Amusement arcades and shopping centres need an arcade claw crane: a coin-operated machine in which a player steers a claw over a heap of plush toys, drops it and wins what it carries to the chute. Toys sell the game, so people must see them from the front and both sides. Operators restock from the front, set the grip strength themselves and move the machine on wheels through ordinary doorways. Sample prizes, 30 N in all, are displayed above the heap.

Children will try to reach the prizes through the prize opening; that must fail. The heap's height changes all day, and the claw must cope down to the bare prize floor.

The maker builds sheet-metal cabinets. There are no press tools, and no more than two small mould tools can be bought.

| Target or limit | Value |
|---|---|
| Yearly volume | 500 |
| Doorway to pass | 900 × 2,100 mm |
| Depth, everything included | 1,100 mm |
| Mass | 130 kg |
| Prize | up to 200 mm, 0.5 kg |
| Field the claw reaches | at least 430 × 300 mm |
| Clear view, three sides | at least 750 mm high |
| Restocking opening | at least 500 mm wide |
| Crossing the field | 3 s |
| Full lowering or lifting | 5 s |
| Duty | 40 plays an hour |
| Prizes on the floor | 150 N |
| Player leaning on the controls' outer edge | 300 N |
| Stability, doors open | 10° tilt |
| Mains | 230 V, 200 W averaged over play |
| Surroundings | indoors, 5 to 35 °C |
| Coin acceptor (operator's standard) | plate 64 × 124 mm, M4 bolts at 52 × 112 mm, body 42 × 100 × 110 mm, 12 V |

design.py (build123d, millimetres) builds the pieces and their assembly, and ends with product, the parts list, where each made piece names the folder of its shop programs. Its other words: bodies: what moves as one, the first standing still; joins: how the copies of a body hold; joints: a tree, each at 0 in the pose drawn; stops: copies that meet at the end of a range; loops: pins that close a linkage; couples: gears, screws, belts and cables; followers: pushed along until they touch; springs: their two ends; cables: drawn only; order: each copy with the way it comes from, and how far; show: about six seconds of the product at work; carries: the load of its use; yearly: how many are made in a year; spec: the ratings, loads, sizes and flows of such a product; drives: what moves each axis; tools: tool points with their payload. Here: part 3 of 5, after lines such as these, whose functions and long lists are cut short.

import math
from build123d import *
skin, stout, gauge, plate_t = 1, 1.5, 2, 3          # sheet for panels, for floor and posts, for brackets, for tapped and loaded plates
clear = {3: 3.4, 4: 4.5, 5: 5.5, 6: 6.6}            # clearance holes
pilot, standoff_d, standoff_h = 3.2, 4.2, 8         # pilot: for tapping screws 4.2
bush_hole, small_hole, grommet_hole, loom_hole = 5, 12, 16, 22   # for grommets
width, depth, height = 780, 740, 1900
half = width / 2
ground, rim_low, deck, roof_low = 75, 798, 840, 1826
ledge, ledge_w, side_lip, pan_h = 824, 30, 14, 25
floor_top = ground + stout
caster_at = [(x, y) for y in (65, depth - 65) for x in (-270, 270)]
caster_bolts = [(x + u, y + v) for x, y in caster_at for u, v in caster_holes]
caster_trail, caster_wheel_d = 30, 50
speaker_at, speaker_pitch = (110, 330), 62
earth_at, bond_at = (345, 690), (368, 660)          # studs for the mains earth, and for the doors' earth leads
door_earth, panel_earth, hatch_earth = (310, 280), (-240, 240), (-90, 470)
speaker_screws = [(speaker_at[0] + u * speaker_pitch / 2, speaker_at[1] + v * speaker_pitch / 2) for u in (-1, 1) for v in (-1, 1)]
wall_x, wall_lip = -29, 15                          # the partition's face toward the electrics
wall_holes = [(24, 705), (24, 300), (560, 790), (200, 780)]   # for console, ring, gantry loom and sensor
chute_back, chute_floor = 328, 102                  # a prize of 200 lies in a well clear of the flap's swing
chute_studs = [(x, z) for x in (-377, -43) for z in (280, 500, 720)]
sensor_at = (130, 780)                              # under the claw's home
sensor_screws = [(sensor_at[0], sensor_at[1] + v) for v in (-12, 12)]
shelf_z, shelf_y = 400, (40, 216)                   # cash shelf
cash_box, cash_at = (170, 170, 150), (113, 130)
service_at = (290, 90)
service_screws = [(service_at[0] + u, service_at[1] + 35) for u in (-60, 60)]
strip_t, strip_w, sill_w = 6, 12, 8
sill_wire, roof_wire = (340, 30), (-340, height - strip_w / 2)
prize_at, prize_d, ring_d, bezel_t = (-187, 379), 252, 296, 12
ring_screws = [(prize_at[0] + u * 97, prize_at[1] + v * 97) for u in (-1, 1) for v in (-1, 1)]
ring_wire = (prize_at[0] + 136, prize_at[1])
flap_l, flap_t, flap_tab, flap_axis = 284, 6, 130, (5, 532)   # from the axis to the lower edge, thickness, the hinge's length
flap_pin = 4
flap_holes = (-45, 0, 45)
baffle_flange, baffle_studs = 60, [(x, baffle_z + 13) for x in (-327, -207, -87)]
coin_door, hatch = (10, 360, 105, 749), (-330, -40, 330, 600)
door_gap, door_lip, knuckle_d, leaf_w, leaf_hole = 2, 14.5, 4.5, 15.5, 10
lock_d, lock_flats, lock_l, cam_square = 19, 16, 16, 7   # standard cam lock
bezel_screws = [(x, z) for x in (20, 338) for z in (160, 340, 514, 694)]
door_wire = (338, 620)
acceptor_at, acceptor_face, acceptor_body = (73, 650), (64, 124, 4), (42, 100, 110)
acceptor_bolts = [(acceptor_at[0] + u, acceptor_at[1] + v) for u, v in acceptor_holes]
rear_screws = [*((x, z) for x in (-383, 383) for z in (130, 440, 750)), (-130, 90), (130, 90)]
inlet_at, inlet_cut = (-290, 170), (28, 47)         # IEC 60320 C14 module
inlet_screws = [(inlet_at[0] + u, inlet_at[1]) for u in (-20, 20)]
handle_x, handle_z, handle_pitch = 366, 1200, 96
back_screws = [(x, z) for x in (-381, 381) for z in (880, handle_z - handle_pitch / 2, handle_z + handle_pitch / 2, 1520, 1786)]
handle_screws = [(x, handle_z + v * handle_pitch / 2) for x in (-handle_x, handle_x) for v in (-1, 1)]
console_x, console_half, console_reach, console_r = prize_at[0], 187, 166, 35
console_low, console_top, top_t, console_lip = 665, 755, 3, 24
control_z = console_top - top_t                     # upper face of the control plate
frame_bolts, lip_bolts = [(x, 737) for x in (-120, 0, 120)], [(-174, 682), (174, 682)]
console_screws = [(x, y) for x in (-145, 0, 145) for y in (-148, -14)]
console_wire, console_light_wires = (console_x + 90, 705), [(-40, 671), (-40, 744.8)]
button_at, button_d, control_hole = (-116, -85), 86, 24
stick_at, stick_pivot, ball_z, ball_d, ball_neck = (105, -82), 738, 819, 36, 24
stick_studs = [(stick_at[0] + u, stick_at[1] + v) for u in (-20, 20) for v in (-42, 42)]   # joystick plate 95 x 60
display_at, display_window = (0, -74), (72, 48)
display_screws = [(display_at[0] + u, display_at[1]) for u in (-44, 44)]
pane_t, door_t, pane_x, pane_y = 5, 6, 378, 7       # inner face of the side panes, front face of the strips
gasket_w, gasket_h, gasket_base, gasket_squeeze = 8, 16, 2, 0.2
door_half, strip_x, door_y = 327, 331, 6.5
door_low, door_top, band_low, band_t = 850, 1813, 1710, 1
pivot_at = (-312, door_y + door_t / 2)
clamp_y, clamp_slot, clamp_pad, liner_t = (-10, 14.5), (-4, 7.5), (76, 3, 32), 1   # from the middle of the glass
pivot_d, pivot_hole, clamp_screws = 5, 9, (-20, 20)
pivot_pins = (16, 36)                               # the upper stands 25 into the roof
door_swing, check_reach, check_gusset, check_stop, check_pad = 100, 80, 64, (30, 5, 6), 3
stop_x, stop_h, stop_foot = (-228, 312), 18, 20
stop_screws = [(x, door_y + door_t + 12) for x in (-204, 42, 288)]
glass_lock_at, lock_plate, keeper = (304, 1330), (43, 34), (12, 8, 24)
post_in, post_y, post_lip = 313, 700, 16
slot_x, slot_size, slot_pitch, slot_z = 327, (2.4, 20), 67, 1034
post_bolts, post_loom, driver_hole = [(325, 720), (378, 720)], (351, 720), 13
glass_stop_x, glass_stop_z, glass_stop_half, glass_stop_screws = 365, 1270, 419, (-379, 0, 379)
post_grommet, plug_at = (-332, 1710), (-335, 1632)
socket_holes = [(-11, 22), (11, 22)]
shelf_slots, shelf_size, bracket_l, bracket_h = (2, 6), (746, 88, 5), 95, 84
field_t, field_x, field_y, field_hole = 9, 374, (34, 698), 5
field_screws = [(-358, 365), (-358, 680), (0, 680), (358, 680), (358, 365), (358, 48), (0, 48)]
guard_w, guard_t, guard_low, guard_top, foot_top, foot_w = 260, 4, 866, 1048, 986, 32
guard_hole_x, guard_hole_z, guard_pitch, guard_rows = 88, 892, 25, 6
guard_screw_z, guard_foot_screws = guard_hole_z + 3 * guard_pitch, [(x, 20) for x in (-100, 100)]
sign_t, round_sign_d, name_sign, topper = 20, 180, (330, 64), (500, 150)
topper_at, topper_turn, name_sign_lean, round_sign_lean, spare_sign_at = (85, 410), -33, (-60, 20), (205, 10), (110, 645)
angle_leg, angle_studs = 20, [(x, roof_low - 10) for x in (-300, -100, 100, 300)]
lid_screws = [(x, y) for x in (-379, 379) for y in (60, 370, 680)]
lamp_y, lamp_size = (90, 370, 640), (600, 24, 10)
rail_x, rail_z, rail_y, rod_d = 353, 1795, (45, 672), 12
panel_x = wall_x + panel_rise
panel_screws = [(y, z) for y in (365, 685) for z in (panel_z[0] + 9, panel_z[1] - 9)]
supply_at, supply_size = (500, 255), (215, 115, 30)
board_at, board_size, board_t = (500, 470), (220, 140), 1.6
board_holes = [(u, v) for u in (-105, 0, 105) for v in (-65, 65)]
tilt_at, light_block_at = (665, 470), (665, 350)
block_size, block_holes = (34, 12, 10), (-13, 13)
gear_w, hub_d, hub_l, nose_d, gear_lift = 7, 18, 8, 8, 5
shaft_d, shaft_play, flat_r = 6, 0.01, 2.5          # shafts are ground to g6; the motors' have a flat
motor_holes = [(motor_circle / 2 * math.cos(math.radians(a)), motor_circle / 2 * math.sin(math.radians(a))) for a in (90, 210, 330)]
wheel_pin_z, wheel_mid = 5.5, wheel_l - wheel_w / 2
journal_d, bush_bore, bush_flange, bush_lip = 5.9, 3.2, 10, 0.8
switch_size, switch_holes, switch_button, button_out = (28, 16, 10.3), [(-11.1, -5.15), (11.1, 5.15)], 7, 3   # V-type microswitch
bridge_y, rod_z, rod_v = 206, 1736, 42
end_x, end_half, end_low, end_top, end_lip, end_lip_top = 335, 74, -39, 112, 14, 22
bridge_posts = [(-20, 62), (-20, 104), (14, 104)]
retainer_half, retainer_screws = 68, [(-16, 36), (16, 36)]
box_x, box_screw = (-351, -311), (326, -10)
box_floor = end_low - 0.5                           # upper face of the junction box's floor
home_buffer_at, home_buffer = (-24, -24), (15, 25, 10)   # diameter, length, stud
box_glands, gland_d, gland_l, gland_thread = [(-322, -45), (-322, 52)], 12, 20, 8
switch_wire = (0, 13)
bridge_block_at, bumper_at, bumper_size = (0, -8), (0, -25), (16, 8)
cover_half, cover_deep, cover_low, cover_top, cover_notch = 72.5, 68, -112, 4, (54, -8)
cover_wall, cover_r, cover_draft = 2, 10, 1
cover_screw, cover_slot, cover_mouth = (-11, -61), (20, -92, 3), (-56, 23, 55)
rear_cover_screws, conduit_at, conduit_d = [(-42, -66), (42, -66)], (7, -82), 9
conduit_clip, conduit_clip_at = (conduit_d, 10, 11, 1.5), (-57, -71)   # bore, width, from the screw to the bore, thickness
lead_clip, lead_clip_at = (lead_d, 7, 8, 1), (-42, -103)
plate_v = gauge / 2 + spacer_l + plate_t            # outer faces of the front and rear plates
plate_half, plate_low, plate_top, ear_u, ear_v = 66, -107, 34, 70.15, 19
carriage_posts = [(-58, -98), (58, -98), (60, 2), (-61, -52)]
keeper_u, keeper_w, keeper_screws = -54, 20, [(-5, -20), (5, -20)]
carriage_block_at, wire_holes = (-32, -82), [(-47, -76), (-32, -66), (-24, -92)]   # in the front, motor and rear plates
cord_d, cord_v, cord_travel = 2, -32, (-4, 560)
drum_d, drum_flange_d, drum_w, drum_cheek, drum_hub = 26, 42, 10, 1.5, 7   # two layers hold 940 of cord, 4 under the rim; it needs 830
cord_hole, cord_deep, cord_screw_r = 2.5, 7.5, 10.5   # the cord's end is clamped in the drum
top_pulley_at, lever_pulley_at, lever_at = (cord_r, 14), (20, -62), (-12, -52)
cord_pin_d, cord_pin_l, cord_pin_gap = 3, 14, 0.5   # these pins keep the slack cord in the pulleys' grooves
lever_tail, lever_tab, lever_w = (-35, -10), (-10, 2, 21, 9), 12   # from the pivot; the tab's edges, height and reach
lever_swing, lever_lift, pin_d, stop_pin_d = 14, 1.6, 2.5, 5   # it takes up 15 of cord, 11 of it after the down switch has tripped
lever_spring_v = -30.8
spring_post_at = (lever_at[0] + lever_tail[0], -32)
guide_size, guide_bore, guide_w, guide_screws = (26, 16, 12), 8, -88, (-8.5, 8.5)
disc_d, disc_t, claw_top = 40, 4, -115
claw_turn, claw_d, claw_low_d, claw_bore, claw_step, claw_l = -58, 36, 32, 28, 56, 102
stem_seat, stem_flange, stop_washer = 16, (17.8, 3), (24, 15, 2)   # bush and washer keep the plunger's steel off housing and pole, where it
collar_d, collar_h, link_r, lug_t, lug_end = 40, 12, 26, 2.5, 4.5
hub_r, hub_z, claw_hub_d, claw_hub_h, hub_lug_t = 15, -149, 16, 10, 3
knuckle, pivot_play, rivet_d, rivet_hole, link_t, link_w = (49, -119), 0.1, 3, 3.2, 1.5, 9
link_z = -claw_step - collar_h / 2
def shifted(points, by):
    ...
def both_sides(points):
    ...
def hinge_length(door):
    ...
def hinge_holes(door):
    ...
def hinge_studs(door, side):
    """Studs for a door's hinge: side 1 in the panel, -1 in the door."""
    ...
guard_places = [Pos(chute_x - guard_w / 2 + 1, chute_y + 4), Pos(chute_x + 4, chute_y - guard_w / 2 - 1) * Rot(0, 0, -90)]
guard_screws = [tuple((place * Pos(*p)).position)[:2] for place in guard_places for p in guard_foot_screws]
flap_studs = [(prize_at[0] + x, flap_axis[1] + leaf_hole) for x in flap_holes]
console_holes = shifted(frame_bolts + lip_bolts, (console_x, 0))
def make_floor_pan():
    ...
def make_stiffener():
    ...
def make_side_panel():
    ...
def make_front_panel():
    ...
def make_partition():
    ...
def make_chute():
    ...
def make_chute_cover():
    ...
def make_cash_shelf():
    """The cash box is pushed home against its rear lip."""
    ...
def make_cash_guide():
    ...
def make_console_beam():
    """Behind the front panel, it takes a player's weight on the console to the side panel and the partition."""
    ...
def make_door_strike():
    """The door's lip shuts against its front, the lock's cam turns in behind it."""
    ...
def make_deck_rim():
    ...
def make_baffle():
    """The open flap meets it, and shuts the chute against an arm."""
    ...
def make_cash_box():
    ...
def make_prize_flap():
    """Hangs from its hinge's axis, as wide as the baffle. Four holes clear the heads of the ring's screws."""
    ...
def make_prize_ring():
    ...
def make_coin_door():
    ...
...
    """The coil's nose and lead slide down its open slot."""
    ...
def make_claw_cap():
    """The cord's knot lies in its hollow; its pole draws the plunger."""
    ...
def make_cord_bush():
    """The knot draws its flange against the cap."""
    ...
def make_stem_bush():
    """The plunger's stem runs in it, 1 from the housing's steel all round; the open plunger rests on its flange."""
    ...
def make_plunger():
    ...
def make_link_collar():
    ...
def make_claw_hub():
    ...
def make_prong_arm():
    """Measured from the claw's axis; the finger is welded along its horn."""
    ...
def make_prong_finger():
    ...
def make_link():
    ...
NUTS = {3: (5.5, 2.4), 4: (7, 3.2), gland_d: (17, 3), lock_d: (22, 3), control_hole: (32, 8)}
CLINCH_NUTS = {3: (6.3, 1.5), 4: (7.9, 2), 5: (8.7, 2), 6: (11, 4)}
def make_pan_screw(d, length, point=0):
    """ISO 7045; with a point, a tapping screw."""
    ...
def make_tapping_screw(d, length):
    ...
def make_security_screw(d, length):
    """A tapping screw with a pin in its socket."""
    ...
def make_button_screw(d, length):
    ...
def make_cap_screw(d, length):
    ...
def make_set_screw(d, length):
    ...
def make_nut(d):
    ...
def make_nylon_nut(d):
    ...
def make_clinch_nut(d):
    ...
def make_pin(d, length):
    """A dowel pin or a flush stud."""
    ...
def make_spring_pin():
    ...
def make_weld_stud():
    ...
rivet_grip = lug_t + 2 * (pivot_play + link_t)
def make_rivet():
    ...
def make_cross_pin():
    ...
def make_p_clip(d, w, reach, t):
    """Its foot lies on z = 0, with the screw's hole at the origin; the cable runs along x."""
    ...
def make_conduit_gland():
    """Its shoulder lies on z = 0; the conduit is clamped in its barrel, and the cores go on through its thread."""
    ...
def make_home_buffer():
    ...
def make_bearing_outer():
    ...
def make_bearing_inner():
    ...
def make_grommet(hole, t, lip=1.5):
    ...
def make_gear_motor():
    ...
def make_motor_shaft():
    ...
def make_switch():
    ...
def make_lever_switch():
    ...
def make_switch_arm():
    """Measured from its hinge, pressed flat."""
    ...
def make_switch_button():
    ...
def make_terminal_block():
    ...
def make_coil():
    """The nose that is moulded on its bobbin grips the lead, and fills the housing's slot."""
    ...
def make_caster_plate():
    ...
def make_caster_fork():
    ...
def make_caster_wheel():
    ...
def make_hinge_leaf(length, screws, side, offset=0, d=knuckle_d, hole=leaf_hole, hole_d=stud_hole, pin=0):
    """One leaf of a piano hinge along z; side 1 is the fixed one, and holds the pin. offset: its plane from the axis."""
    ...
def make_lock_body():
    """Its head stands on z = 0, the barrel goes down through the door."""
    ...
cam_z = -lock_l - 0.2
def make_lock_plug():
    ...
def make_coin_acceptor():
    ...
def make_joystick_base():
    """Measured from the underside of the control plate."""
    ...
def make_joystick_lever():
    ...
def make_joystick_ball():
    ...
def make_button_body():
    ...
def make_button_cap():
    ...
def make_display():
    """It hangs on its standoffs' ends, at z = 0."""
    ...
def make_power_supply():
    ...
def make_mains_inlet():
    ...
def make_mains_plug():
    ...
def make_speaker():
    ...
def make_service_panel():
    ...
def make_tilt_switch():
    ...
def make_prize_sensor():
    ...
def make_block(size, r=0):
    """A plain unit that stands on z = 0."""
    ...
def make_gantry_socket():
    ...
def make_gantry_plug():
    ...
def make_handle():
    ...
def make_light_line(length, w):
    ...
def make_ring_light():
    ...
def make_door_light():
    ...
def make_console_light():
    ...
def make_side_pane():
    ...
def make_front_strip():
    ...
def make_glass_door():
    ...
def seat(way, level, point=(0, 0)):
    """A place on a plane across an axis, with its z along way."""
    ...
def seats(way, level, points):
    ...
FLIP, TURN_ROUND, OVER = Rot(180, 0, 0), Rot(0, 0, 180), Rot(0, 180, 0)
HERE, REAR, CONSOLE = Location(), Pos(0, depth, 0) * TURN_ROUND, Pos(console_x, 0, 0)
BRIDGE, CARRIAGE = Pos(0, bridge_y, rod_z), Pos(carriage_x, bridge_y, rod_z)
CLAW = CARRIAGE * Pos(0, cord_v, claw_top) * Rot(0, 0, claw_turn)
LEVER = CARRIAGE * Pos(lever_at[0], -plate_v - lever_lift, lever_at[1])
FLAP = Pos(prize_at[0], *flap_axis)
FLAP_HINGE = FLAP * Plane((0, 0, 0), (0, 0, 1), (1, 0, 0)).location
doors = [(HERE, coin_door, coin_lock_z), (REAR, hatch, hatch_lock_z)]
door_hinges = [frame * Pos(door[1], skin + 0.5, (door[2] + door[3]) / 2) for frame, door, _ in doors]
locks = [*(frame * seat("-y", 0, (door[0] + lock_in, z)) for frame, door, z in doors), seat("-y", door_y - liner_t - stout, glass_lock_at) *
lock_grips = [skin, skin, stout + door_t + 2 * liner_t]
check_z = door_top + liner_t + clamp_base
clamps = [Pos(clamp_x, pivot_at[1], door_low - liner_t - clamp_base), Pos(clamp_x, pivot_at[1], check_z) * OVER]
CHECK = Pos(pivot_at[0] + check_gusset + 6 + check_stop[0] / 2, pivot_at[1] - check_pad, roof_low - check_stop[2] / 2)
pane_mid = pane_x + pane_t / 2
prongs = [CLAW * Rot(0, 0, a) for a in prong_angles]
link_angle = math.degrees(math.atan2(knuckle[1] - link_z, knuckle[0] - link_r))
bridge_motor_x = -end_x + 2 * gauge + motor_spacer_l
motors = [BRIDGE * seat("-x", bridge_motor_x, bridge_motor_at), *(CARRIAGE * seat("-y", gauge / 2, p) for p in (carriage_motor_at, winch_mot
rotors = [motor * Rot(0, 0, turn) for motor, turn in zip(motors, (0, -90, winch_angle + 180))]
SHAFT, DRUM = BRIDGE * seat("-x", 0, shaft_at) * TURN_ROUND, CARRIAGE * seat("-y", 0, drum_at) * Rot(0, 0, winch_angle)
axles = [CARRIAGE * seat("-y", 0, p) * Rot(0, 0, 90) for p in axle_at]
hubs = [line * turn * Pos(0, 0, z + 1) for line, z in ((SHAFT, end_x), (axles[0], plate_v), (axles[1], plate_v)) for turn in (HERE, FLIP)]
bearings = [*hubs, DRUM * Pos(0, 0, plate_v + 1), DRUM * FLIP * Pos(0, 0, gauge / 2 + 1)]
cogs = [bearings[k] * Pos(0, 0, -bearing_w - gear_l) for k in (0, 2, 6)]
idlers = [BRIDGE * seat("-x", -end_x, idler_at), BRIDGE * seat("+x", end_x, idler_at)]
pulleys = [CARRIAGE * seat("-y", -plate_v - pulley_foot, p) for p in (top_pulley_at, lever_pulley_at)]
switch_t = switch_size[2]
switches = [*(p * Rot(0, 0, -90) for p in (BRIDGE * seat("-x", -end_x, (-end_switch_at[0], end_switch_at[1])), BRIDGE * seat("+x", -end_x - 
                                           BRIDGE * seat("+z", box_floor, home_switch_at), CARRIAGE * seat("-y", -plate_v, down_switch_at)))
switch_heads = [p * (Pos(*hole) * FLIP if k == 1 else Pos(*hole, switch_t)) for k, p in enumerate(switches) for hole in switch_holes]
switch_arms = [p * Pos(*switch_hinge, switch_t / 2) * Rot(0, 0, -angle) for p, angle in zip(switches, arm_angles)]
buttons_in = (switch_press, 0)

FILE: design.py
wheels = [*hubs, *(p * Pos(0, 0, 1) for p in idlers)]
glands = [BRIDGE * p for p in seats("-z", box_floor - stout, box_glands)]
CONDUIT_CLIP, LEAD_CLIP = CARRIAGE * seat("+y", gauge / 2, conduit_clip_at), CARRIAGE * seat("-y", -plate_v, lead_clip_at) * Rot(0, 0, -90)
blocks = [BRIDGE * seat("+x", gauge - end_x, bridge_block_at), CARRIAGE * seat("+y", gauge / 2, carriage_block_at), seat("+x", panel_x, light_block_at)]
SUPPLY, BOARD = seat("+x", panel_x, supply_at), seat("+x", panel_x - skin + standoff_h, board_at)
grommets = [*seats("+x", wall_x, wall_holes[1:]), seat("+z", floor_top, sill_wire), seat("-y", post_y, post_grommet)]
lead_bushes = [*seats("+y", skin, [ring_wire, door_wire]), seat("+y", 0, roof_wire), *(CONSOLE * p for p in seats("-x", console_half - skin, console_light_wires))]
small_grommets = [BRIDGE * seat("+x", gauge - end_x, switch_wire), *(CARRIAGE * seat("+y", v, p) for v, p in zip((plate_t - plate_v, gauge / 2, plate_v), wire_holes))]
loom_grommets = [*seats("+z", deck + gauge, both_sides([post_loom])), seat("-z", roof_low - gauge, post_loom), seat("+y", skin, console_wire), seat("+x", wall_x, wall_holes[0])]
earth_studs = [seat("+y", skin, door_earth), *(REAR * p for p in seats("+y", skin, [panel_earth, hatch_earth]))]
earth_tags = [*seats("+z", floor_top, [earth_at, bond_at]), *(p * Pos(0, 0, 0.8) for p in earth_studs)]
field_top = deck + field_t
TOPPER = Pos(*topper_at, field_top) * Rot(0, 0, topper_turn)


def leaning(x, angle, w):
    """A loose sign of width w that leans on the topper board's front edge."""
    return TOPPER * Pos(x, -topper[1] / 2 - sign_t / math.tan(math.radians(angle))) * Rot(angle, 0, 0) * Pos(0, w / 2)


def set_screw_at(hub, z):
    return hub * seat("+x", flat_r + 6, (0, z))


def cross_pin_at(hub, z):
    return hub * seat("+x", -hub_d / 2, (0, z))


if __name__ == "__main__":
    tapper, long_tapper, small_tapper = make_tapping_screw(4.2, 9.5), make_tapping_screw(4.2, 19), make_tapping_screw(2.9, 9.5)
    m3 = {length: make_pan_screw(3, length) for length in (6, 8, 10, 14, 16, 20, 35)}
    m4 = {length: make_pan_screw(4, length) for length in (6, 8, 12, 30)}
    m4_button, m5_button, m6_button = make_button_screw(4, 8), make_button_screw(5, 10), make_button_screw(6, 12)
    acceptor_bolt, grub, weld_stud, m4_stud = make_button_screw(4, 10), make_set_screw(3, 6), make_weld_stud(), make_pin(4, 10)
    nut, nylon_nut = {d: make_nut(d) for d in NUTS}, {d: make_nylon_nut(d) for d in (3, 4)}
    clinch = {d: make_clinch_nut(d) for d in CLINCH_NUTS}
    standoff, grommet, rivet = tube(standoff_d, 3, standoff_h), make_grommet(grommet_hole, stout), make_rivet()
    side_panel, stiffener, strike, post_foot, glass_stop, door_stop = make_side_panel(), make_stiffener(), make_door_strike(), make_post_foot(), make_glass_stop(), make_door_stop()
    caster_plate, caster_fork, caster_wheel, handle = make_caster_plate(), make_caster_fork(), make_caster_wheel(), make_handle()
    lock_body, lock_plug, lock_cam, console_light = make_lock_body(), make_lock_plug(), make_lock_cam(), make_console_light()
    side_gasket, post_gasket, strip_gasket, side_pane, front_strip = make_side_gasket(), make_post_gasket(), make_strip_gasket(), make_side_pane(), make_front_strip()
    side_band, strip_band, pivot_clamp, pivot_bush = make_side_band(), make_strip_band(), make_pivot_clamp(), make_pivot_bush()
    shelf, shelf_bracket, guard, guard_foot, roof_beam = make_shelf(), make_shelf_bracket(), make_guard(), make_guard_foot(), make_roof_beam()
    lamp, hanger, rail, front_buffer, rear_buffer = make_block(lamp_size, 3), make_rail_hanger(), make_rail(), make_front_buffer(), make_rear_buffer()
    motor, motor_shaft, pinion, cog, wheel, axle, spacer = make_gear_motor(), make_motor_shaft(), make_pinion(), make_cog(), make_wheel(), make_axle(), make_spacer()
    outer_ring, inner_ring, switch, switch_knob, block = make_bearing_outer(), make_bearing_inner(), make_switch(), make_switch_button(), make_terminal_block()
    bridge_rod, retainer, idler_bush, rod_keeper, pulley, pulley_bush = make_bridge_rod(), make_retainer(), make_idler_bush(), make_rod_keeper(), make_pulley(), make_pulley_bush()
    prong_arm, prong_finger, link = make_prong_arm(), make_prong_finger(), make_link()
    security_screw, cross_pin, tyre, cord_pin, large_washer = make_security_screw(4.2, 9.5), make_cross_pin(), make_tyre(), make_pin(cord_pin_d, cord_pin_l), tube(12, 4.3, 1)
    link_y = lug_t / 2 + pivot_play

    assembly = Compound(children=[
        HERE * make_floor_pan(),  # Floor pan-1
        *[Pos(x, depth / 2, floor_top) * stiffener for x, _ in caster_at[:2]],  # Stiffener
        *[p * clinch[6] for p in seats("+z", floor_top, caster_bolts)],  # Caster nut
        *[p * m4_stud for p in seats("+z", ground, [earth_at, bond_at])],  # Earth stud
        *[p * weld_stud for p in earth_studs],  # Bonding stud
        *[p * tube(9, 4.3, 0.8) for p in earth_tags],  # Earth tag
        *[p * Pos(0, 0, 0.8) * nylon_nut[4] for p in earth_tags],  # Earth nut
        *[Pos(x, depth / 2, 0) * turn * side_panel for x, turn in ((-half, TURN_ROUND), (half, HERE))],  # Side panel
        HERE * make_front_panel(),  # Front panel-1
        HERE * make_partition(),  # Partition-1
        HERE * make_chute(),  # Chute-1
        *[p * m4_stud for p in seats("+y", chute_back, chute_studs)],  # Chute stud
        Pos(0, chute_back + skin, 0) * make_chute_cover(),  # Chute cover-1
        *[p * nut[4] for p in seats("+y", chute_back + 2 * skin, chute_studs)],  # Chute nut
        HERE * make_console_beam(),  # Console beam-1
        HERE * make_cash_shelf(),  # Cash shelf-1
        *[Pos(*cash_at, shelf_z) * turn * Pos(cash_box[0] / 2 + 1, 0) * make_cash_guide() for turn in (TURN_ROUND, HERE)],  # Cash guide
        *[frame * Pos(door[0] - door_gap, 0, z) * strike for frame, door, z in doors],  # Door strike
        HERE * make_deck_rim(),  # Deck rim-1
        *[Pos(*p) * caster_plate for p in caster_at],  # Caster plate
        *[Pos(*p) * caster_fork for p in caster_at],  # Caster fork
        *[seat("-y", y, (x + caster_trail, caster_wheel_d / 2)) * caster_wheel for x, y in caster_at],  # Caster wheel
        *[p * m6_button for p in seats("-z", ground - 3, caster_bolts)],  # Caster bolt
        Pos(0, 0, ground + sill_w / 2) * make_light_line(width, sill_w),  # Sill light-1
        *[p * grommet for p in grommets],  # Grommet
        *[p * make_grommet(bush_hole, skin, 0) for p in lead_bushes],  # Lead bush
        *[p * make_grommet(small_hole, gauge) for p in small_grommets],  # Small grommet
        *[p * make_grommet(loom_hole, gauge + skin) for p in loom_grommets],  # Loom grommet

        HERE * make_baffle(),  # Baffle-1
        *[p * weld_stud for p in seats("+y", skin, baffle_studs + flap_studs + hinge_studs(coin_door, 1))],  # Front stud
        *[p * nut[4] for p in seats("+y", skin + stout, baffle_studs) + seats("+y", 2 * skin, flap_studs + hinge_studs(coin_door, 1))],  # Front nut
        FLAP_HINGE * make_hinge_leaf(flap_tab, flap_holes, 1, (flap_t + 1) / 2, flap_t + 2, pin=flap_pin),  # Flap hinge-1
        FLAP_HINGE * make_hinge_leaf(flap_tab, flap_holes, -1, -(flap_t + 1) / 2, flap_t + 2, leaf_hole + 2, clear[3], flap_pin),  # Flap hinge leaf-1
        FLAP * make_prize_flap(),  # Prize flap-1
        *[FLAP * seat("+y", flap_t / 2 + 1, (x, -leaf_hole - 2)) * tube(9, 3.2, 0.8) for x in flap_holes],  # Flap washer
        *[FLAP * seat("+y", flap_t / 2 + 1.8, (x, -leaf_hole - 2)) * m3[8] for x in flap_holes],  # Flap screw
        Pos(prize_at[0], 0, prize_at[1]) * make_prize_ring(),  # Prize ring-1
        *[p * m3[10] for p in seats("+y", skin, ring_screws)],  # Ring screw
        Pos(prize_at[0], -bezel_t, prize_at[1]) * make_ring_light(),  # Ring light-1
        seat("-x", wall_x - skin, sensor_at) * make_prize_sensor(),  # Prize sensor-1

        *[p * m3[6] for p in seats("+x", wall_x, sensor_screws)],  # Sensor screw
        seat("+x", skin - half, sensor_at) * make_block((40, 40, 4), 3),  # Reflector-1

        HERE * make_coin_door(),  # Coin door-1
        door_hinges[0] * make_hinge_leaf(hinge_length(coin_door), hinge_holes(coin_door), 1),  # Door hinge-1
        door_hinges[0] * make_hinge_leaf(hinge_length(coin_door), hinge_holes(coin_door), -1),  # Door hinge leaf-1
        *[p * weld_stud for p in seats("+y", skin, hinge_studs(coin_door, -1))],  # Door stud
        *[p * nut[4] for p in seats("+y", 2 * skin, hinge_studs(coin_door, -1))],  # Door nut
        HERE * make_door_bezel(),  # Door bezel-1
        *[p * m3[10] for p in seats("+y", skin, bezel_screws)],  # Bezel screw
        Pos(0, -bezel_t, 0) * make_door_light(),  # Door light-1
        Pos(acceptor_at[0], 0, acceptor_at[1]) * make_coin_acceptor(),  # Coin acceptor-1
        *[p * acceptor_bolt for p in seats("-y", -acceptor_face[2], acceptor_bolts)],  # Acceptor bolt
        *[p * nut[4] for p in seats("+y", skin, acceptor_bolts)],  # Acceptor nut
        *[p * lock_body for p in locks],  # Lock body
        *[p * lock_plug for p in locks],  # Lock plug
        *[p * seat("-z", -grip) * nut[lock_d] for p, grip in zip(locks, lock_grips)],  # Lock nut
        *[p * Pos(0, 0, cam_z - plate_t) * lock_cam for p in locks],  # Lock cam
        *[p * seat("-z", cam_z - plate_t) * large_washer for p in locks],  # Cam washer
        *[p * seat("-z", cam_z - plate_t - 1) * m4[8] for p in locks],  # Cam screw
        Pos(*cash_at, shelf_z) * make_cash_box(),  # Cash box-1
        Pos(*service_at, shelf_z) * make_service_panel(),  # Service panel-1
        *[p * tapper for p in seats("+z", shelf_z + 2, service_screws)],  # Service screw
        Pos(*speaker_at, floor_top) * make_speaker(),  # Speaker-1
        *[p * tapper for p in seats("+z", floor_top + 2, speaker_screws)],  # Speaker screw

        HERE * make_electronics_panel(),  # Electronics panel-1
        *[p * tapper for p in seats("+x", wall_x + skin, panel_screws)],  # Panel screw
        SUPPLY * make_power_supply(),  # Power supply-1
        *[p * m4[6] for p in seats("-x", panel_x - skin, supply_screws)],  # Supply screw
        *[p * standoff for p in seats("+x", panel_x - skin, board_screws)],  # Board standoff
        BOARD * make_main_board(),  # Main board-1
        *[BOARD * p * m3[6] for p in seats("+z", board_t, board_holes)],  # Board screw
        seat("+x", panel_x, tilt_at) * make_tilt_switch(),  # Tilt switch-1
        *[p * tapper for p in seats("+x", panel_x + 2, tilt_screws)],  # Tilt screw
        *[p * block for p in blocks[:2]],  # Terminal block
        *[p * Pos(u, 0, 4) * m3[10] for p in blocks[:2] for u in block_holes],  # Block screw
        *[p * Pos(u, 0, -gauge) * FLIP * nut[3] for p in blocks[:2] for u in block_holes],  # Block nut
        blocks[2] * block,  # Light block-1
        *[blocks[2] * Pos(u, 0, 4) * small_tapper for u in block_holes],  # Light block screw

        REAR * make_rear_panel(),  # Rear panel-1
        *[REAR * p * security_screw for p in seats("-y", 0, rear_screws)],  # Rear screw
        REAR * make_rear_hatch(),  # Rear hatch-1
        door_hinges[1] * make_hinge_leaf(hinge_length(hatch), hinge_holes(hatch), 1),  # Hatch hinge-1
        door_hinges[1] * make_hinge_leaf(hinge_length(hatch), hinge_holes(hatch), -1),  # Hatch hinge leaf-1
        *[REAR * p * weld_stud for side in (1, -1) for p in seats("+y", skin, hinge_studs(hatch, side))],  # Hatch stud
        *[REAR * p * nut[4] for side in (1, -1) for p in seats("+y", 2 * skin, hinge_studs(hatch, side))],  # Hatch nut
        REAR * Pos(inlet_at[0], 0, inlet_at[1]) * make_mains_inlet(),  # Mains inlet-1
        *[REAR * p * tapper for p in seats("-y", -3, inlet_screws)],  # Inlet screw
        REAR * Pos(inlet_at[0], 0, inlet_at[1] - 12) * make_mains_plug(),  # Mains plug-1

        CONSOLE * make_console_wall(),  # Console wall-1
        CONSOLE * Pos(0, 0, console_low) * make_console_floor(),  # Console floor-1
        CONSOLE * make_console_frame(),  # Console frame-1
        *[CONSOLE * p * clinch[5] for p in seats("-y", -gauge, frame_bolts) + seats("-y", -skin, lip_bolts)],  # Console nut
        *[CONSOLE * p * clinch[3] for p in seats("-z", control_z - 2 * gauge, console_screws)],  # Frame nut
        *[seat("+y", skin + plate_t * (x < wall_x), (x, z)) * m5_button for x, z in console_holes],  # Console bolt
        CONSOLE * Pos(0, 0, control_z - gauge) * make_control_plate(),  # Control plate-1
        CONSOLE * Pos(0, 0, control_z) * make_console_top(),  # Console top-1
        *[CONSOLE * p * m3[10] for p in seats("+z", console_top, console_screws)],  # Console screw
        *[CONSOLE * Pos(0, 0, z) * console_light for z in (console_low, console_top - strip_w)],  # Console light
        CONSOLE * Pos(*stick_at, control_z - gauge) * make_joystick_base(),  # Joystick base-1
        CONSOLE * Pos(*stick_at, stick_pivot) * make_joystick_lever(),  # Joystick lever-1
        CONSOLE * Pos(*stick_at, ball_z) * make_joystick_ball(),  # Joystick ball-1
        *[CONSOLE * p * m4_stud for p in seats("-z", control_z, stick_studs)],  # Joystick stud
        *[CONSOLE * p * nut[4] for p in seats("-z", control_z - gauge - 1.6, stick_studs)],  # Joystick nut
        CONSOLE * Pos(*button_at, console_top) * make_button_body(),  # Button body-1
        CONSOLE * Pos(*button_at, console_top) * make_button_cap(),  # Button cap-1
        CONSOLE * seat("-z", control_z - gauge, button_at) * nut[control_hole],  # Button nut-1
        *[CONSOLE * p * standoff for p in seats("-z", control_z, display_screws)],  # Display standoff
        CONSOLE * Pos(*display_at, control_z - standoff_h) * make_display(),  # Credit display-1
        *[CONSOLE * p * m3[6] for p in seats("-z", control_z - standoff_h - board_t, display_screws)],  # Display screw

        HERE * make_left_post(),  # Left post-1
        HERE * make_right_post(),  # Right post-1
        *[Pos(0, 0, z + lift) * turn * post_foot for turn, lift in ((OVER, gauge), (HERE, 0)) for z in (deck, roof_low - gauge)],  # Post foot
        *[p * clinch[6] for way, z in (("+z", deck + gauge), ("-z", roof_low - gauge)) for p in seats(way, z, both_sides(post_bolts))],  # Post nut
        *[p * m6_button for way, z in (("-z", deck - skin), ("+z", roof_low + skin)) for p in seats(way, z, both_sides(post_bolts))],  # Post bolt
        HERE * make_back_wall(),  # Back wall-1
        *[p * security_screw for p in seats("+y", depth, back_screws)],  # Back screw
        *[p * m4_stud for p in seats("-y", depth, angle_studs)],  # Back stud
        *[p * nut[4] for p in seats("-y", depth - 2 * skin, angle_studs)],  # Back nut
        *[Pos(x, depth, handle_z) * handle for x in (-handle_x, handle_x)],  # Handle
        *[p * m5_button for p in seats("-y", depth - skin, handle_screws)],  # Handle screw
        *[Pos(side * glass_stop_x, post_y, glass_stop_z) * turn * glass_stop for side, turn in ((-1, OVER), (1, HERE))],  # Glass stop
        *[p * tapper for p in seats("-y", post_y - skin, both_sides([(glass_stop_x, glass_stop_z + z) for z in glass_stop_screws]))],  # Glass stop screw
        *[Pos(x, post_y, slots_z[k] + 2) * shelf_bracket for k in shelf_slots for x in (-slot_x, slot_x)],  # Shelf bracket
        *[Pos(0, post_y, slots_z[k] + 2) * shelf for k in shelf_slots],  # Shelf
        Pos(plug_at[0], post_y, plug_at[1]) * make_gantry_socket(),  # Gantry socket-1
        *[p * small_tapper for p in seats("-y", post_y - 2, shifted(socket_holes, plug_at))],  # Socket screw
        Pos(plug_at[0], post_y, plug_at[1]) * make_gantry_plug(),  # Gantry plug-1
        Pos(0, 0, deck) * make_playfield(),  # Playfield-1
        *[p * long_tapper for p in seats("+z", field_top, field_screws)],  # Playfield screw
        *[p * guard_foot for p in guard_places],  # Guard foot
        *[p * long_tapper for p in seats("+z", field_top + guard_t, guard_screws)],  # Guard foot screw
        *[p * guard for p in guard_places],  # Guard
        *[p * seat("-y", -guard_t, (x, guard_screw_z)) * m4[12] for p in guard_places for x in (-guard_hole_x, guard_hole_x)],  # Guard screw
        *[p * seat("+y", guard_t, (x, guard_screw_z)) * nut[4] for p in guard_places for x in (-guard_hole_x, guard_hole_x)],  # Guard nut
        TOPPER * make_topper_board(),  # Topper board-1
        *[p * make_name_sign() for p in (leaning(*name_sign_lean, name_sign[1]), Pos(*spare_sign_at, field_top))],  # Name sign
        leaning(*round_sign_lean, round_sign_d) * make_round_sign(),  # Round sign-1

        *[Pos(x, 0, 0) * side_pane for x in (-pane_mid, pane_mid)],  # Side pane
        *[Pos(side * (strip_x + pane_x) / 2, pane_y, 0) * front_strip for side in (-1, 1)],  # Front strip
        *[Pos(x, sum(side_gasket_y) / 2, z) * Rot(0, 0, 90) * turn * side_gasket for x in (-pane_mid, pane_mid) for z, turn in ((ledge, HERE), (roof_low + gasket_h, FLIP))],  # Side gasket
        *[seat("-y", post_y, (x, (deck + roof_low) / 2)) * Rot(0, 0, 90) * post_gasket for x in (-pane_mid, pane_mid)],  # Post gasket
        *[Pos(side * (strip_x + strip_gasket_l / 2), pane_y + pane_t / 2, z) * turn * strip_gasket for side in (-1, 1) for z, turn in ((ledge, HERE), (roof_low + gasket_h, FLIP))],  # Strip gasket
        *[Pos(side * pane_x, sum(side_band_y) / 2, 0) * Rot(0, 0, side * 90) * side_band for side in (-1, 1)],  # Side band
        *[Pos(side * (strip_x + pane_x) / 2, pane_y + pane_t, 0) * strip_band for side in (-1, 1)],  # Strip band
        Pos(0, door_y, 0) * make_glass_door(),  # Glass door-1
        Pos(0, door_y + door_t, 0) * make_door_band(),  # Door band-1
        *[p * pivot_clamp for p in clamps],  # Pivot clamp
        *[p * make_clamp_liner() for p in clamps],  # Clamp liner
        *[p * Pos(0, door_t / 2 + liner_t, clamp_screw_z - 1) * make_clamp_pad() for p in clamps],  # Clamp pad
        *[p * seat("+y", door_t / 2 + liner_t + clamp_pad[1] + 8, (x, clamp_screw_z)) * make_set_screw(5, 8) for p in clamps for x in clamp_screws],  # Clamp screw
        Pos(*pivot_at, check_z) * make_check_arm(),  # Check arm-1
        Pos(pivot_at[0] + pin_pitch, pivot_at[1], check_z + plate_t - 8) * make_pin(pivot_d, 8),  # Check pin-1
        CHECK * Pos(0, -check_stop[1] / 2) * make_check_stop(),  # Check stop-1
        CHECK * seat("+y", 0) * make_block((check_stop[0], check_stop[2], check_pad)),  # Check pad-1
        *[Pos(*pivot_at, z) * make_pivot_plate() for z in (deck - skin - plate_t, roof_low + skin)],  # Pivot plate
        seat("-z", door_low - liner_t - 1, pivot_at) * make_pin(pivot_d, pivot_pins[0]),  # Pivot pin-1
        seat("+z", door_top + liner_t + 1, pivot_at) * make_pin(pivot_d, pivot_pins[1]),  # Top pivot pin-1
        *[Pos(*pivot_at, z) * pivot_bush for z in (deck, roof_low + skin + plate_t)],  # Pivot bush
        Pos(glass_lock_at[0], door_y - liner_t, glass_lock_at[1]) * make_lock_plate(),  # Lock plate-1
        *[seat(way, y, glass_lock_at) * make_lock_sleeve() for way, y in (("-y", door_y), ("+y", door_y + door_t))],  # Lock sleeve
        Pos(strip_x + keeper[0] / 2, pane_y + pane_t + keeper[1] / 2, glass_lock_at[1]) * make_lock_keeper(),  # Lock keeper-1
        *[Pos(sum(stop_x) / 2, door_y + door_t, z) * turn * door_stop for z, turn in ((deck, HERE), (roof_low, OVER))],  # Door stop
        *[p * tapper for way, z in (("+z", deck + skin), ("-z", roof_low - skin)) for p in seats(way, z, stop_screws)],  # Door stop screw

        HERE * make_roof_frame(),  # Roof frame-1
        *[Pos(0, depth / 2, 0) * turn * roof_beam for turn in (TURN_ROUND, HERE)],  # Roof beam
        HERE * make_roof_angle(),  # Roof angle-1
        HERE * make_roof_lid(),  # Roof lid-1
        *[p * security_screw for p in seats("+z", height, lid_screws)],  # Lid screw
        *[seat("-z", height - skin, (0, y)) * lamp for y in lamp_y],  # Light bar
        Pos(0, -skin, height - strip_w / 2) * make_light_line(width + 2 * skin, strip_w),  # Roof light-1
        *[p * hanger for p in hanger_places],  # Rail hanger
        *[p * clinch[4] for p in seats("+z", roof_low + skin, hanger_screws)],  # Hanger nut
        *[p * m4_button for p in seats("-z", roof_low - gauge, hanger_screws)],  # Hanger screw
        *[seat("+y", sum(rail_y) / 2, (x, rail_z)) * rail for x in (-rail_x, rail_x)],  # Rail
        *[p * seat("-y", -gauge, (0, rail_z - roof_low)) * m6_button for p in hanger_places],  # Rail screw
        *[seat("+y", rail_y[0], (x, rail_z)) * front_buffer for x in (-rail_x, rail_x)],  # Front buffer
        *[seat("-y", rail_y[1], (x, rail_z)) * rear_buffer for x in (-rail_x, rail_x)],  # Rear buffer

        BRIDGE * make_left_end_plate(),  # Left end plate-1
        BRIDGE * make_right_end_plate(),  # Right end plate-1
        *[BRIDGE * seat("+x", 0, (v, 0)) * bridge_rod for v in (-rod_v, rod_v)],  # Bridge rod
        *[BRIDGE * seat(way, x, (v, 0)) * m6_button for way, x in (("-x", -end_x), ("+x", end_x)) for v in (-rod_v, rod_v)],  # Rod screw
        BRIDGE * Pos(bridge_motor_x - gauge, 0, 0) * make_bridge_motor_plate(),  # Bridge motor plate-1
        *[BRIDGE * p * make_motor_spacer() for p in seats("+x", gauge - end_x, bridge_posts)],  # Motor spacer
        *[BRIDGE * p * m4[30] for p in seats("+x", bridge_motor_x, bridge_posts)],  # Bridge spacer screw
        *[BRIDGE * p * nylon_nut[4] for p in seats("-x", -end_x, bridge_posts)],  # Bridge spacer nut
        SHAFT * make_drive_shaft(),  # Drive shaft-1
        *[p * idler_bush for p in idlers],  # Idler bush
        *[p * Pos(0, 0, idler_journal + bush_lip) * m3[35] for p in idlers],  # Idler screw
        *[p * Pos(0, 0, -gauge) * FLIP * nylon_nut[3] for p in idlers],  # Idler nut
        *[BRIDGE * turn * Pos(end_x, 0, 0) * retainer for turn in (TURN_ROUND, HERE)],  # Retainer
        *[BRIDGE * turn * p * m4[8] for turn in (TURN_ROUND, HERE) for p in seats("-x", end_x - gauge, retainer_screws)],  # Retainer screw
        *[BRIDGE * turn * p * clinch[4] for turn in (TURN_ROUND, HERE) for p in seats("+x", end_x + gauge, retainer_screws)],  # Retainer nut
        BRIDGE * make_junction_box(),  # Junction box-1
        *[BRIDGE * seat(way, v, (-box_screw[0], box_screw[1])) * m3[6] for way, v in (("-y", -end_half - stout), ("+y", end_half + stout))],  # Box screw
        *[BRIDGE * seat(way, v, (-box_screw[0], box_screw[1])) * clinch[3] for way, v in (("+y", gauge - end_half), ("-y", end_half - gauge))],  # Box nut
        BRIDGE * seat("-x", end_x - gauge, bumper_at) * Pos(0, 0, bumper_size[1] / 2) * Cylinder(bumper_size[0] / 2, bumper_size[1]),  # Bumper-1
        BRIDGE * seat("+x", gauge - end_x, home_buffer_at) * make_home_buffer(),  # Home buffer-1
        BRIDGE * seat("-x", -end_x, home_buffer_at) * nylon_nut[4],  # Buffer nut-1
        *[p * make_conduit_gland() for p in glands],  # Conduit gland
        *[p * seat("-z", -stout) * Rot(0, 0, 30) * nut[gland_d] for p in glands],  # Gland nut

        *[p * motor for p in motors[:2]],  # Gear motor
        *[p * motor_shaft for p in rotors[:2]],  # Motor shaft
        motors[2] * motor,  # Winch motor-1
        rotors[2] * motor_shaft,  # Winch motor shaft-1
        *[p * Pos(*hole, gauge) * m3[6] for p in motors for hole in motor_holes],  # Motor screw
        *[p * Pos(0, 0, gear_lift) * pinion for p in rotors],  # Pinion
        *[set_screw_at(p, gear_lift + gear_pin_z) * grub for p in rotors],  # Pinion screw
        *[p * cog for p in cogs],  # Cog
        *[cross_pin_at(p, gear_pin_z) * cross_pin for p in cogs],  # Cog pin
        *[p * outer_ring for p in bearings],  # Bearing
        *[p * inner_ring for p in bearings],  # Bearing inner ring
        *[p * wheel for p in wheels],  # Wheel
        *[p * Pos(0, 0, wheel_mid) * tyre for p in wheels],  # Tyre
        *[cross_pin_at(p, wheel_pin_z) * cross_pin for p in hubs],  # Wheel pin
        *[p * make_lever_switch() for p in switches[:3]],  # Lever switch
        *[p * make_switch_arm() for p in switch_arms],  # Switch arm
        *[p * switch for p in switches[3:]],  # Limit switch
        *[p * Pos(0, -pressed) * switch_knob for p, pressed in zip(switches[3:], buttons_in)],  # Switch button
        *[p * m3[16] for p in switch_heads[:6]],  # Switch screw
        *[p * m3[14] for p in switch_heads[6:]],  # Winch switch screw
        *[p * Pos(*hole) * far * nut[3] for p, far in zip(switches, (Pos(0, 0, -gauge) * FLIP, Pos(0, 0, switch_t + gauge), Pos(0, 0, -stout) * FLIP)) for hole in switch_holes],  # Switch nut

        CARRIAGE * Pos(0, -plate_v, 0) * make_front_plate(),  # Front plate-1
        CARRIAGE * Pos(0, -gauge / 2, 0) * make_motor_plate(),  # Motor plate-1
        CARRIAGE * Pos(0, plate_v - plate_t, 0) * make_rear_plate(),  # Rear plate-1
        *[CARRIAGE * p * spacer for way, v in (("-y", -gauge / 2), ("+y", gauge / 2)) for p in seats(way, v, carriage_posts)],  # Spacer
        *[CARRIAGE * p * make_cap_screw(4, 55) for p in seats("-y", -plate_v, carriage_posts)],  # Carriage screw
        *[CARRIAGE * p * nylon_nut[4] for p in seats("+y", plate_v, carriage_posts)],  # Carriage nut
        *[p * axle for p in axles],  # Axle
        *[CARRIAGE * turn * Pos(keeper_u, -plate_v, 0) * rod_keeper for turn in (HERE, TURN_ROUND)],  # Rod keeper
        *[CARRIAGE * turn * p * m3[6] for turn in (HERE, TURN_ROUND) for p in seats("-y", -plate_v - gauge, shifted(keeper_screws, (keeper_u, 0)))],  # Keeper screw
        CONDUIT_CLIP * make_p_clip(*conduit_clip),  # Conduit clip-1
        CONDUIT_CLIP * Pos(0, 0, conduit_clip[3]) * m3[8],  # Conduit clip screw-1
        CONDUIT_CLIP * seat("-z", -gauge) * nut[3],  # Conduit clip nut-1
        LEAD_CLIP * make_p_clip(*lead_clip),  # Lead clip-1
        LEAD_CLIP * Pos(0, 0, lead_clip[3]) * m3[6],  # Lead clip screw-1
        DRUM * make_drum_shaft(),  # Drum shaft-1
        bearings[6] * make_drum(),  # Drum-1
        cross_pin_at(bearings[6], drum_pin_z) * cross_pin,  # Drum pin-1
        bearings[6] * Pos(-cord_screw_r, 0, drum_l - drum_hub - 0.4) * make_set_screw(2, 6),  # Cord screw-1
        CARRIAGE * seat("-y", -plate_v, top_pulley_at) * make_pulley_foot(),  # Pulley foot-1
        *[p * pulley_bush for p in pulleys],  # Pulley bush
        *[p * Pos(0, 0, 0.4) * pulley for p in pulleys],  # Pulley
        pulleys[0] * Pos(0, 0, pulley_journal + bush_lip) * m3[16],  # Top pulley screw-1
        pulleys[1] * Pos(0, 0, pulley_journal + bush_lip) * m3[16],  # Lever pulley screw-1
        pulleys[1] * Pos(0, 0, -gauge) * FLIP * nylon_nut[3],  # Lever pulley nut-1
        LEVER * make_slack_lever(),  # Slack lever-1
        CARRIAGE * seat("-y", -plate_v, lever_at) * tube(12, 6.4, lever_lift),  # Lever washer-1
        CARRIAGE * seat("-y", -plate_v, lever_at) * make_lever_bush(),  # Lever bush-1
        CARRIAGE * seat("-y", -plate_v - lever_journal - bush_lip, lever_at) * m3[8],  # Lever screw-1
        *[CARRIAGE * p * make_pin(stop_pin_d, 8) for p in seats("-y", 4.5 - plate_v, lever_stops)],  # Stop pin
        *[p * make_spring_pin() for p in (CARRIAGE * seat("-y", gauge - plate_v, spring_post_at), LEVER * seat("-y", 0, lever_tail))],  # Spring pin
        *[p * cord_pin for p in (CARRIAGE * seat("-y", plate_t - plate_v, top_cord_pin), LEVER * seat("-y", 0, lever_cord_pin))],  # Cord pin
        CARRIAGE * Pos(spring_post_at[0], lever_spring_v, lever_spring_low) * make_lever_spring(),  # Lever spring-1
        CARRIAGE * Pos(0, -plate_v, guide_w) * make_guide_block(),  # Guide block-1
        *[CARRIAGE * p * m3[20] for p in seats("-y", -plate_v - guide_size[1], guide_holes)],  # Guide screw
        CARRIAGE * Pos(0, cord_v, claw_top) * make_guide_tube(),  # Guide tube-1
        CARRIAGE * Pos(0, cord_v, claw_top) * make_stop_disc(),  # Stop disc-1
        CARRIAGE * Pos(0, cord_v, claw_top + disc_t) * make_stop_spring(),  # Stop spring-1
        CARRIAGE * Pos(0, cord_v, claw_top + flag_z) * make_stop_flag(),  # Stop flag-1
        CARRIAGE * make_front_cover(),  # Front cover-1
        CARRIAGE * make_rear_cover(),  # Rear cover-1
        *[CARRIAGE * seat(way, side * (cover_half - 0.12), cover_screw) * m4[8] for way, side in (("-x", -1), ("+x", 1))],  # Front cover screw
        *[CARRIAGE * seat(way, side * (ear_u - gauge), cover_screw) * clinch[4] for way, side in (("+x", -1), ("-x", 1))],  # Cover nut
        *[CARRIAGE * p * m3[6] for p in seats("+y", plate_v + cover_wall, rear_cover_screws)],  # Rear cover screw

        CLAW * make_claw_housing(),  # Claw housing-1
        CLAW * make_claw_cap(),  # Claw cap-1
        *[CLAW * seat(way, x, (0, cap_screw_z)) * m3[8] for way, x in (("-x", -claw_d / 2), ("+x", claw_d / 2))],  # Cap screw
        CLAW * FLIP * make_cord_bush(),  # Cord bush-1
        CLAW * seat("-z", -claw_l) * tube(*stop_washer),  # Stop washer-1
        CLAW * make_coil(),  # Claw coil-1

        CLAW * Pos(0, 0, claw_floor) * make_stem_bush(),  # Stem bush-1
        CLAW * make_plunger(),  # Plunger-1
        CLAW * Pos(0, 0, link_z) * make_link_collar(),  # Link collar-1
        CLAW * seat("-x", 0.02 - collar_d / 2, (0, link_z)) * make_set_screw(3, 4),  # Collar screw-1
        CLAW * Pos(0, 0, hub_z) * make_claw_hub(),  # Claw hub-1
        CLAW * seat("-z", hub_low) * large_washer,  # Hub washer-1
        CLAW * seat("-z", hub_low - 1) * m4[8],  # Hub screw-1
        *[p * prong_arm for p in prongs],  # Prong arm
        *[p * prong_finger for p in prongs],  # Prong finger
        *[p * seat("-y", y, (link_r, link_z)) * Rot(0, 0, link_angle) * link for p in prongs for y in (-link_y, link_y + link_t)],  # Link
        *[p * q * rivet for p in prongs for q in seats("-y", -link_y - link_t, [(link_r, link_z), knuckle])],  # Link rivet
        *[p * seat("-y", -link_y, (hub_r, hub_z)) * rivet for p in prongs],  # Hub rivet
    ])


# ---------------------------------------------------------------- The product

WHITE, MINT, SAGE, LIGHT = "#dfe3ea paint", "#dcebdf paint", "#c9d8c4 paint", "#fffdf2 plastic"
STEEL, TURNED, ACETAL = "steel DC01", "free-cutting steel 11SMnPb30", "acetal (POM)"


def made(material, finish, *names, **more):
    return {name: {"folder": name.lower().replace(" ", "_"), "material": material, "finish": finish, **more} for name in names}


def standard(size, *names, **more):
    return {name: {"bought": size, **more} for name in names}


def unit(name, material, finish, grams, threads=None):
    return {"bought": name, "material": material, "finish": finish, "grams": grams, **({"threads": threads} if threads else {})}


def tapped(d, pitch, start, end, male=False):
    return {"male": male, "d": d, "pitch": pitch, "from": list(start), "to": list(end)}


MOTOR, WINCH_MOTOR = "DC gear motor 37 mm 48 V 10 W with gearbox 19:1, 320 rpm", "DC gear motor 37 mm 48 V 10 W with gearbox 70:1, 160 rpm"
SWITCH, BEARING = "microswitch V-type 5 A 250 V, light action 0.5 N", "flanged ball bearing F686ZZ 6 x 13 x 5"
LEVER_SWITCH = "microswitch V-type 5 A 250 V with 40 mm overtravel lever"
CASTER, LOCK = "low heavy-duty swivel castor 50 x 28 mm with brake, 75 mm high, 150 kg", "cam lock 19 x 16"
JOYSTICK, BUTTON = "arcade joystick, sprung, with four microswitches", "arcade push button 86 mm, sprung, with microswitch and LED 12 V"
FLAP_HINGE_NAME, DOOR_HINGE, HATCH_HINGE = "piano hinge 130 mm, reversed", "piano hinge 594 mm", "piano hinge 220 mm"

pieces = {
    **made(STEEL, WHITE, "Floor pan", "Stiffener", "Front panel", "Partition", "Chute", "Chute cover", "Cash shelf", "Cash guide", "Door strike", "Deck rim", "Baffle", "Rear panel", "Rear hatch",
           "Console floor", "Console frame", "Console beam", "Pivot plate", "Check stop", "Left post", "Right post", "Post foot", "Glass stop", "Roof frame", "Roof beam", "Roof angle", "Roof lid", "Rail hanger", "Junction box"),
    **made(STEEL, MINT, "Side panel", "Back wall"),
    **made(STEEL, SAGE, "Coin door", "Console wall"),
    **made(STEEL, "#6f848c paint", "Door stop"),
    **made(STEEL, "zinc steel", "Cash box", "Electronics panel", "Control plate", "Lock cam", "Left end plate", "Right end plate", "Bridge motor plate", "Retainer",
           "Front plate", "Motor plate", "Rear plate", "Rod keeper", "Slack lever", "Stop flag", "Shelf bracket"),
    **made("stainless steel 304", "stainless steel", "Prong arm", "Prong finger", "Link", "Check arm", "Clamp pad"),
    **made("stainless steel 304", "#33373c paint", "Lock plate"),
    **made("steel C45", "chrome", "Rail", "Bridge rod"),
    **made("stainless steel 303", "stainless steel", "Drive shaft", "Axle", "Drum shaft"),
    **made(TURNED, "zinc steel", "Spacer", "Motor spacer", "Pulley foot"),
    **made(TURNED, "chrome", "Stop disc", "Guide tube", "Claw housing", "Claw cap", "Plunger", "Link collar", "Claw hub"),
    **made("brass C360", "brass", "Idler bush", "Pulley bush", "Lever bush", "Guide block", "Lock keeper", "Stem bush"),
    **made("aluminium 6063-T6", "aluminium", "Pivot clamp"),
    **made("stainless steel 304", "stainless steel", "Stop spring", "Lever spring"),
    **made(ACETAL, "white plastic", "Wheel", "Pinion", "Cog", "Drum", "Pulley", "Pivot bush", "Cord bush", "Lock sleeve"),
    **made("ABS", "#eef2ee plastic", "Front cover", "Rear cover"),
    **made("acrylic", "clear", "Guard", "Guard foot"),
    **made("acrylic", "#aab8cc plastic", "Prize flap"),
    **made("acrylic", "#e6e0d6 plastic", "Prize ring", "Door bezel"),
    **made("acrylic", "#bcd8cf plastic", "Console top"),
    **made("acrylic", "#dcf2e6 plastic", "Door band", "Side band", "Strip band"),
    **made("acrylic", "#e4efd8 plastic", "Round sign"),
    **made("acrylic", "#3c5550 plastic", "Name sign"),
    **made("acrylic", "#e8edf5 plastic", "Topper board"),
    **made("silicone", "#dfe8e6 rubber", "Side gasket", "Post gasket", "Strip gasket"),
    **made("rubber EPDM", "black rubber", "Front buffer", "Rear buffer"),
    **made("MDF", "white paint", "Playfield"),
    **made("FR4", "green", "Main board"),

    **standard("TAPPING 4.2x9.5", "Service screw", "Speaker screw", "Panel screw", "Tilt screw", "Inlet screw", "Glass stop screw", "Door stop screw"),
    **standard("TAPPING 4.2x19", "Playfield screw", "Guard foot screw"),
    **standard("TAPPING 2.9x9.5", "Light block screw", "Socket screw"),
    **standard("ISO7045 M3x6", "Sensor screw", "Board screw", "Box screw", "Display screw", "Motor screw", "Keeper screw", "Rear cover screw", "Lead clip screw"),
    **standard("ISO7045 M3x8", "Flap screw", "Lever screw", "Cap screw", "Conduit clip screw"),
    **standard("ISO7045 M3x10", "Ring screw", "Bezel screw", "Console screw", "Block screw"),
    **standard("ISO7045 M3x14", "Winch switch screw"),
    **standard("ISO7045 M3x16", "Switch screw", "Top pulley screw", "Lever pulley screw"),
    **standard("ISO7045 M3x20", "Guide screw"),
    **standard("ISO7045 M3x35", "Idler screw"),
    **standard("ISO7045 M4x6", "Supply screw"),
    **standard("ISO7045 M4x8", "Front cover screw", finish="blackened steel"),
    **standard("ISO7045 M4x8", "Cam screw", "Hub screw", "Retainer screw"),
    **standard("ISO7045 M4x12", "Guard screw"),
    **standard("ISO7045 M4x30", "Bridge spacer screw"),
    **standard("ISO4762 M4x55", "Carriage screw"),
    **standard("ISO7380 M4x8", "Hanger screw", finish="zinc steel"),
    **standard("ISO7380 M4x10", "Acceptor bolt", finish="zinc steel"),
    **standard("ISO7380 M5x10", "Console bolt", "Handle screw"),
    **standard("ISO7380 M6x12", "Caster bolt", "Post bolt", "Rail screw", "Rod screw", finish="zinc steel"),
    **standard("ISO4026 M2x6", "Cord screw"),
    **standard("ISO4026 M3x4", "Collar screw"),
    **standard("ISO4026 M3x6", "Pinion screw"),
    **standard("ISO4026 M5x8", "Clamp screw"),
    **standard("ISO4032 M3", "Switch nut", "Block nut", "Conduit clip nut"),
    **standard("ISO4032 M4", "Front nut", "Door nut", "Hatch nut", "Acceptor nut", "Joystick nut", "Guard nut", "Chute nut", "Back nut"),
    **standard("ISO10511 M3", "Idler nut", "Lever pulley nut"),
    **standard("ISO10511 M4", "Earth nut", "Bridge spacer nut", "Carriage nut", "Buffer nut"),
    **standard("CLINCH M3", "Frame nut", "Box nut"),
    **standard("CLINCH M4", "Hanger nut", "Retainer nut", "Cover nut"),
    **standard("CLINCH M5", "Console nut"),
    **standard("CLINCH M6", "Caster nut", "Post nut"),
    **standard("STUD M4x10", "Earth stud", "Joystick stud", "Chute stud", "Back stud"),
    **standard("STANDOFF M3x8", "Board standoff", "Display standoff"),
    **standard("ISO2338 5x8", "Stop pin", "Check pin"),
    **standard("ISO2338 5x16", "Pivot pin"),
    **standard("ISO2338 5x36", "Top pivot pin"),
    **standard("ISO2338 3x14", "Cord pin"),
    **standard(f"RIVET 3x{rivet_grip:g}", "Link rivet", "Hub rivet"),
    **standard("NYLON M6", "Lever washer"),

    **{name: unit("weld stud ISO 13918 PT M4 x 8", "steel", "steel", 0.8, [tapped(4, 0.7, (0, 0, 0.8), (0, 0, 8), True)]) for name in ("Front stud", "Door stud", "Hatch stud", "Bonding stud")},
    "Flap washer": unit("large washer ISO 7093 M3", "steel", "zinc steel", 0.4),
    **{name: unit("tamper-proof tapping screw 4.2 x 9.5, pin in socket", "steel", "zinc steel", 1.7, [tapped(4.2, -1.4, (0, 0, 0), (0, 0, -9.5), True)]) for name in ("Rear screw", "Back screw", "Lid screw")},
    **{name: unit("spring pin ISO 8752 2 x 18", "steel", "steel", 0.3) for name in ("Cog pin", "Wheel pin", "Drum pin")},
    "Stop washer": unit("self-adhesive rubber washer 15 x 24 x 2", "rubber", "grey rubber", 0.7),
    **{name: unit("large washer ISO 7093 M4", "steel", "zinc steel", 1) for name in ("Hub washer", "Cam washer")},
    "Earth tag": unit("ring terminal M4", "brass", "tin", 0.3),
    "Grommet": unit("snap-in cable grommet 16", "rubber", "black rubber", 0.7),
    "Spring pin": unit("grooved pin with round head ISO 8746 2.5 x 12", "steel", "steel", 0.6),
    "Lead bush": unit("cable bush 5", "rubber", "white rubber", 0.03),
    "Small grommet": unit("snap-in cable grommet 12", "rubber", "black rubber", 0.4),
    "Loom grommet": unit("snap-in cable grommet 22", "rubber", "black rubber", 1.5),
    "Bumper": unit("self-adhesive rubber bumper 16 x 8", "rubber", "black rubber", 2),
    "Home buffer": unit("rubber buffer 15 x 25 with steel stud M4 x 10", "rubber", "black rubber", 7, [tapped(4, 0.7, (0, 0, 0), (0, 0, -home_buffer[2]), True)]),
    "Check pad": unit("self-adhesive polyurethane pad 30 x 6 x 3", "TPU", "grey rubber", 0.6),
    "Clamp liner": unit("self-adhesive rubber U channel for 6 mm glass, 8 x 35 x 80", "rubber", "grey rubber", 7),
    "Tyre": unit("polyurethane drive ring 18 x 2, stretched on its wheel", "TPU", "#e6e2d2 rubber", 0.25),
    "Conduit gland": unit("gland M12 x 1.5 for 9 mm metal conduit", "brass", "nickel", 18, [tapped(gland_d, 1.5, (0, 0, 0), (0, 0, -gland_thread), True)]),
    "Gland nut": unit("lock nut M12 x 1.5", "brass", "nickel", 3, [tapped(gland_d, 1.5, (0, 0, 0), (0, 0, NUTS[gland_d][1]))]),
    "Conduit clip": unit("P-clip 9", "PA6", "black plastic", 0.8),
    "Lead clip": unit("P-clip 3.5", "PA6", "black plastic", 0.2),
    "Gear motor": unit(MOTOR, "steel", "zinc steel", 185, [tapped(3, 0.5, (*p, 0), (*p, -6)) for p in motor_holes]),
    "Motor shaft": unit(MOTOR, "steel", "steel", 6.5),
    "Winch motor": unit(WINCH_MOTOR, "steel", "zinc steel", 195, [tapped(3, 0.5, (*p, 0), (*p, -6)) for p in motor_holes]),
    "Winch motor shaft": unit(WINCH_MOTOR, "steel", "steel", 6.5),
    "Bearing": unit(BEARING, "steel", "steel", 2),
    "Bearing inner ring": unit(BEARING, "steel", "steel", 1),
    "Lever switch": unit(LEVER_SWITCH, "PBT", "black plastic", 6),
    "Switch arm": unit(LEVER_SWITCH, "steel", "stainless steel", 0.7),
    "Limit switch": unit(SWITCH, "PBT", "black plastic", 6),
    "Switch button": unit(SWITCH, "PBT", "red plastic", 0.3),
    "Terminal block": unit("panel-mount loom connector, keyed, 250 V 5 A", "PA6", "white plastic", 6),
    "Light block": unit("plug-in LED distributor 12 V 10 A, each way with a resettable 4 A fuse", "PA6", "white plastic", 6),
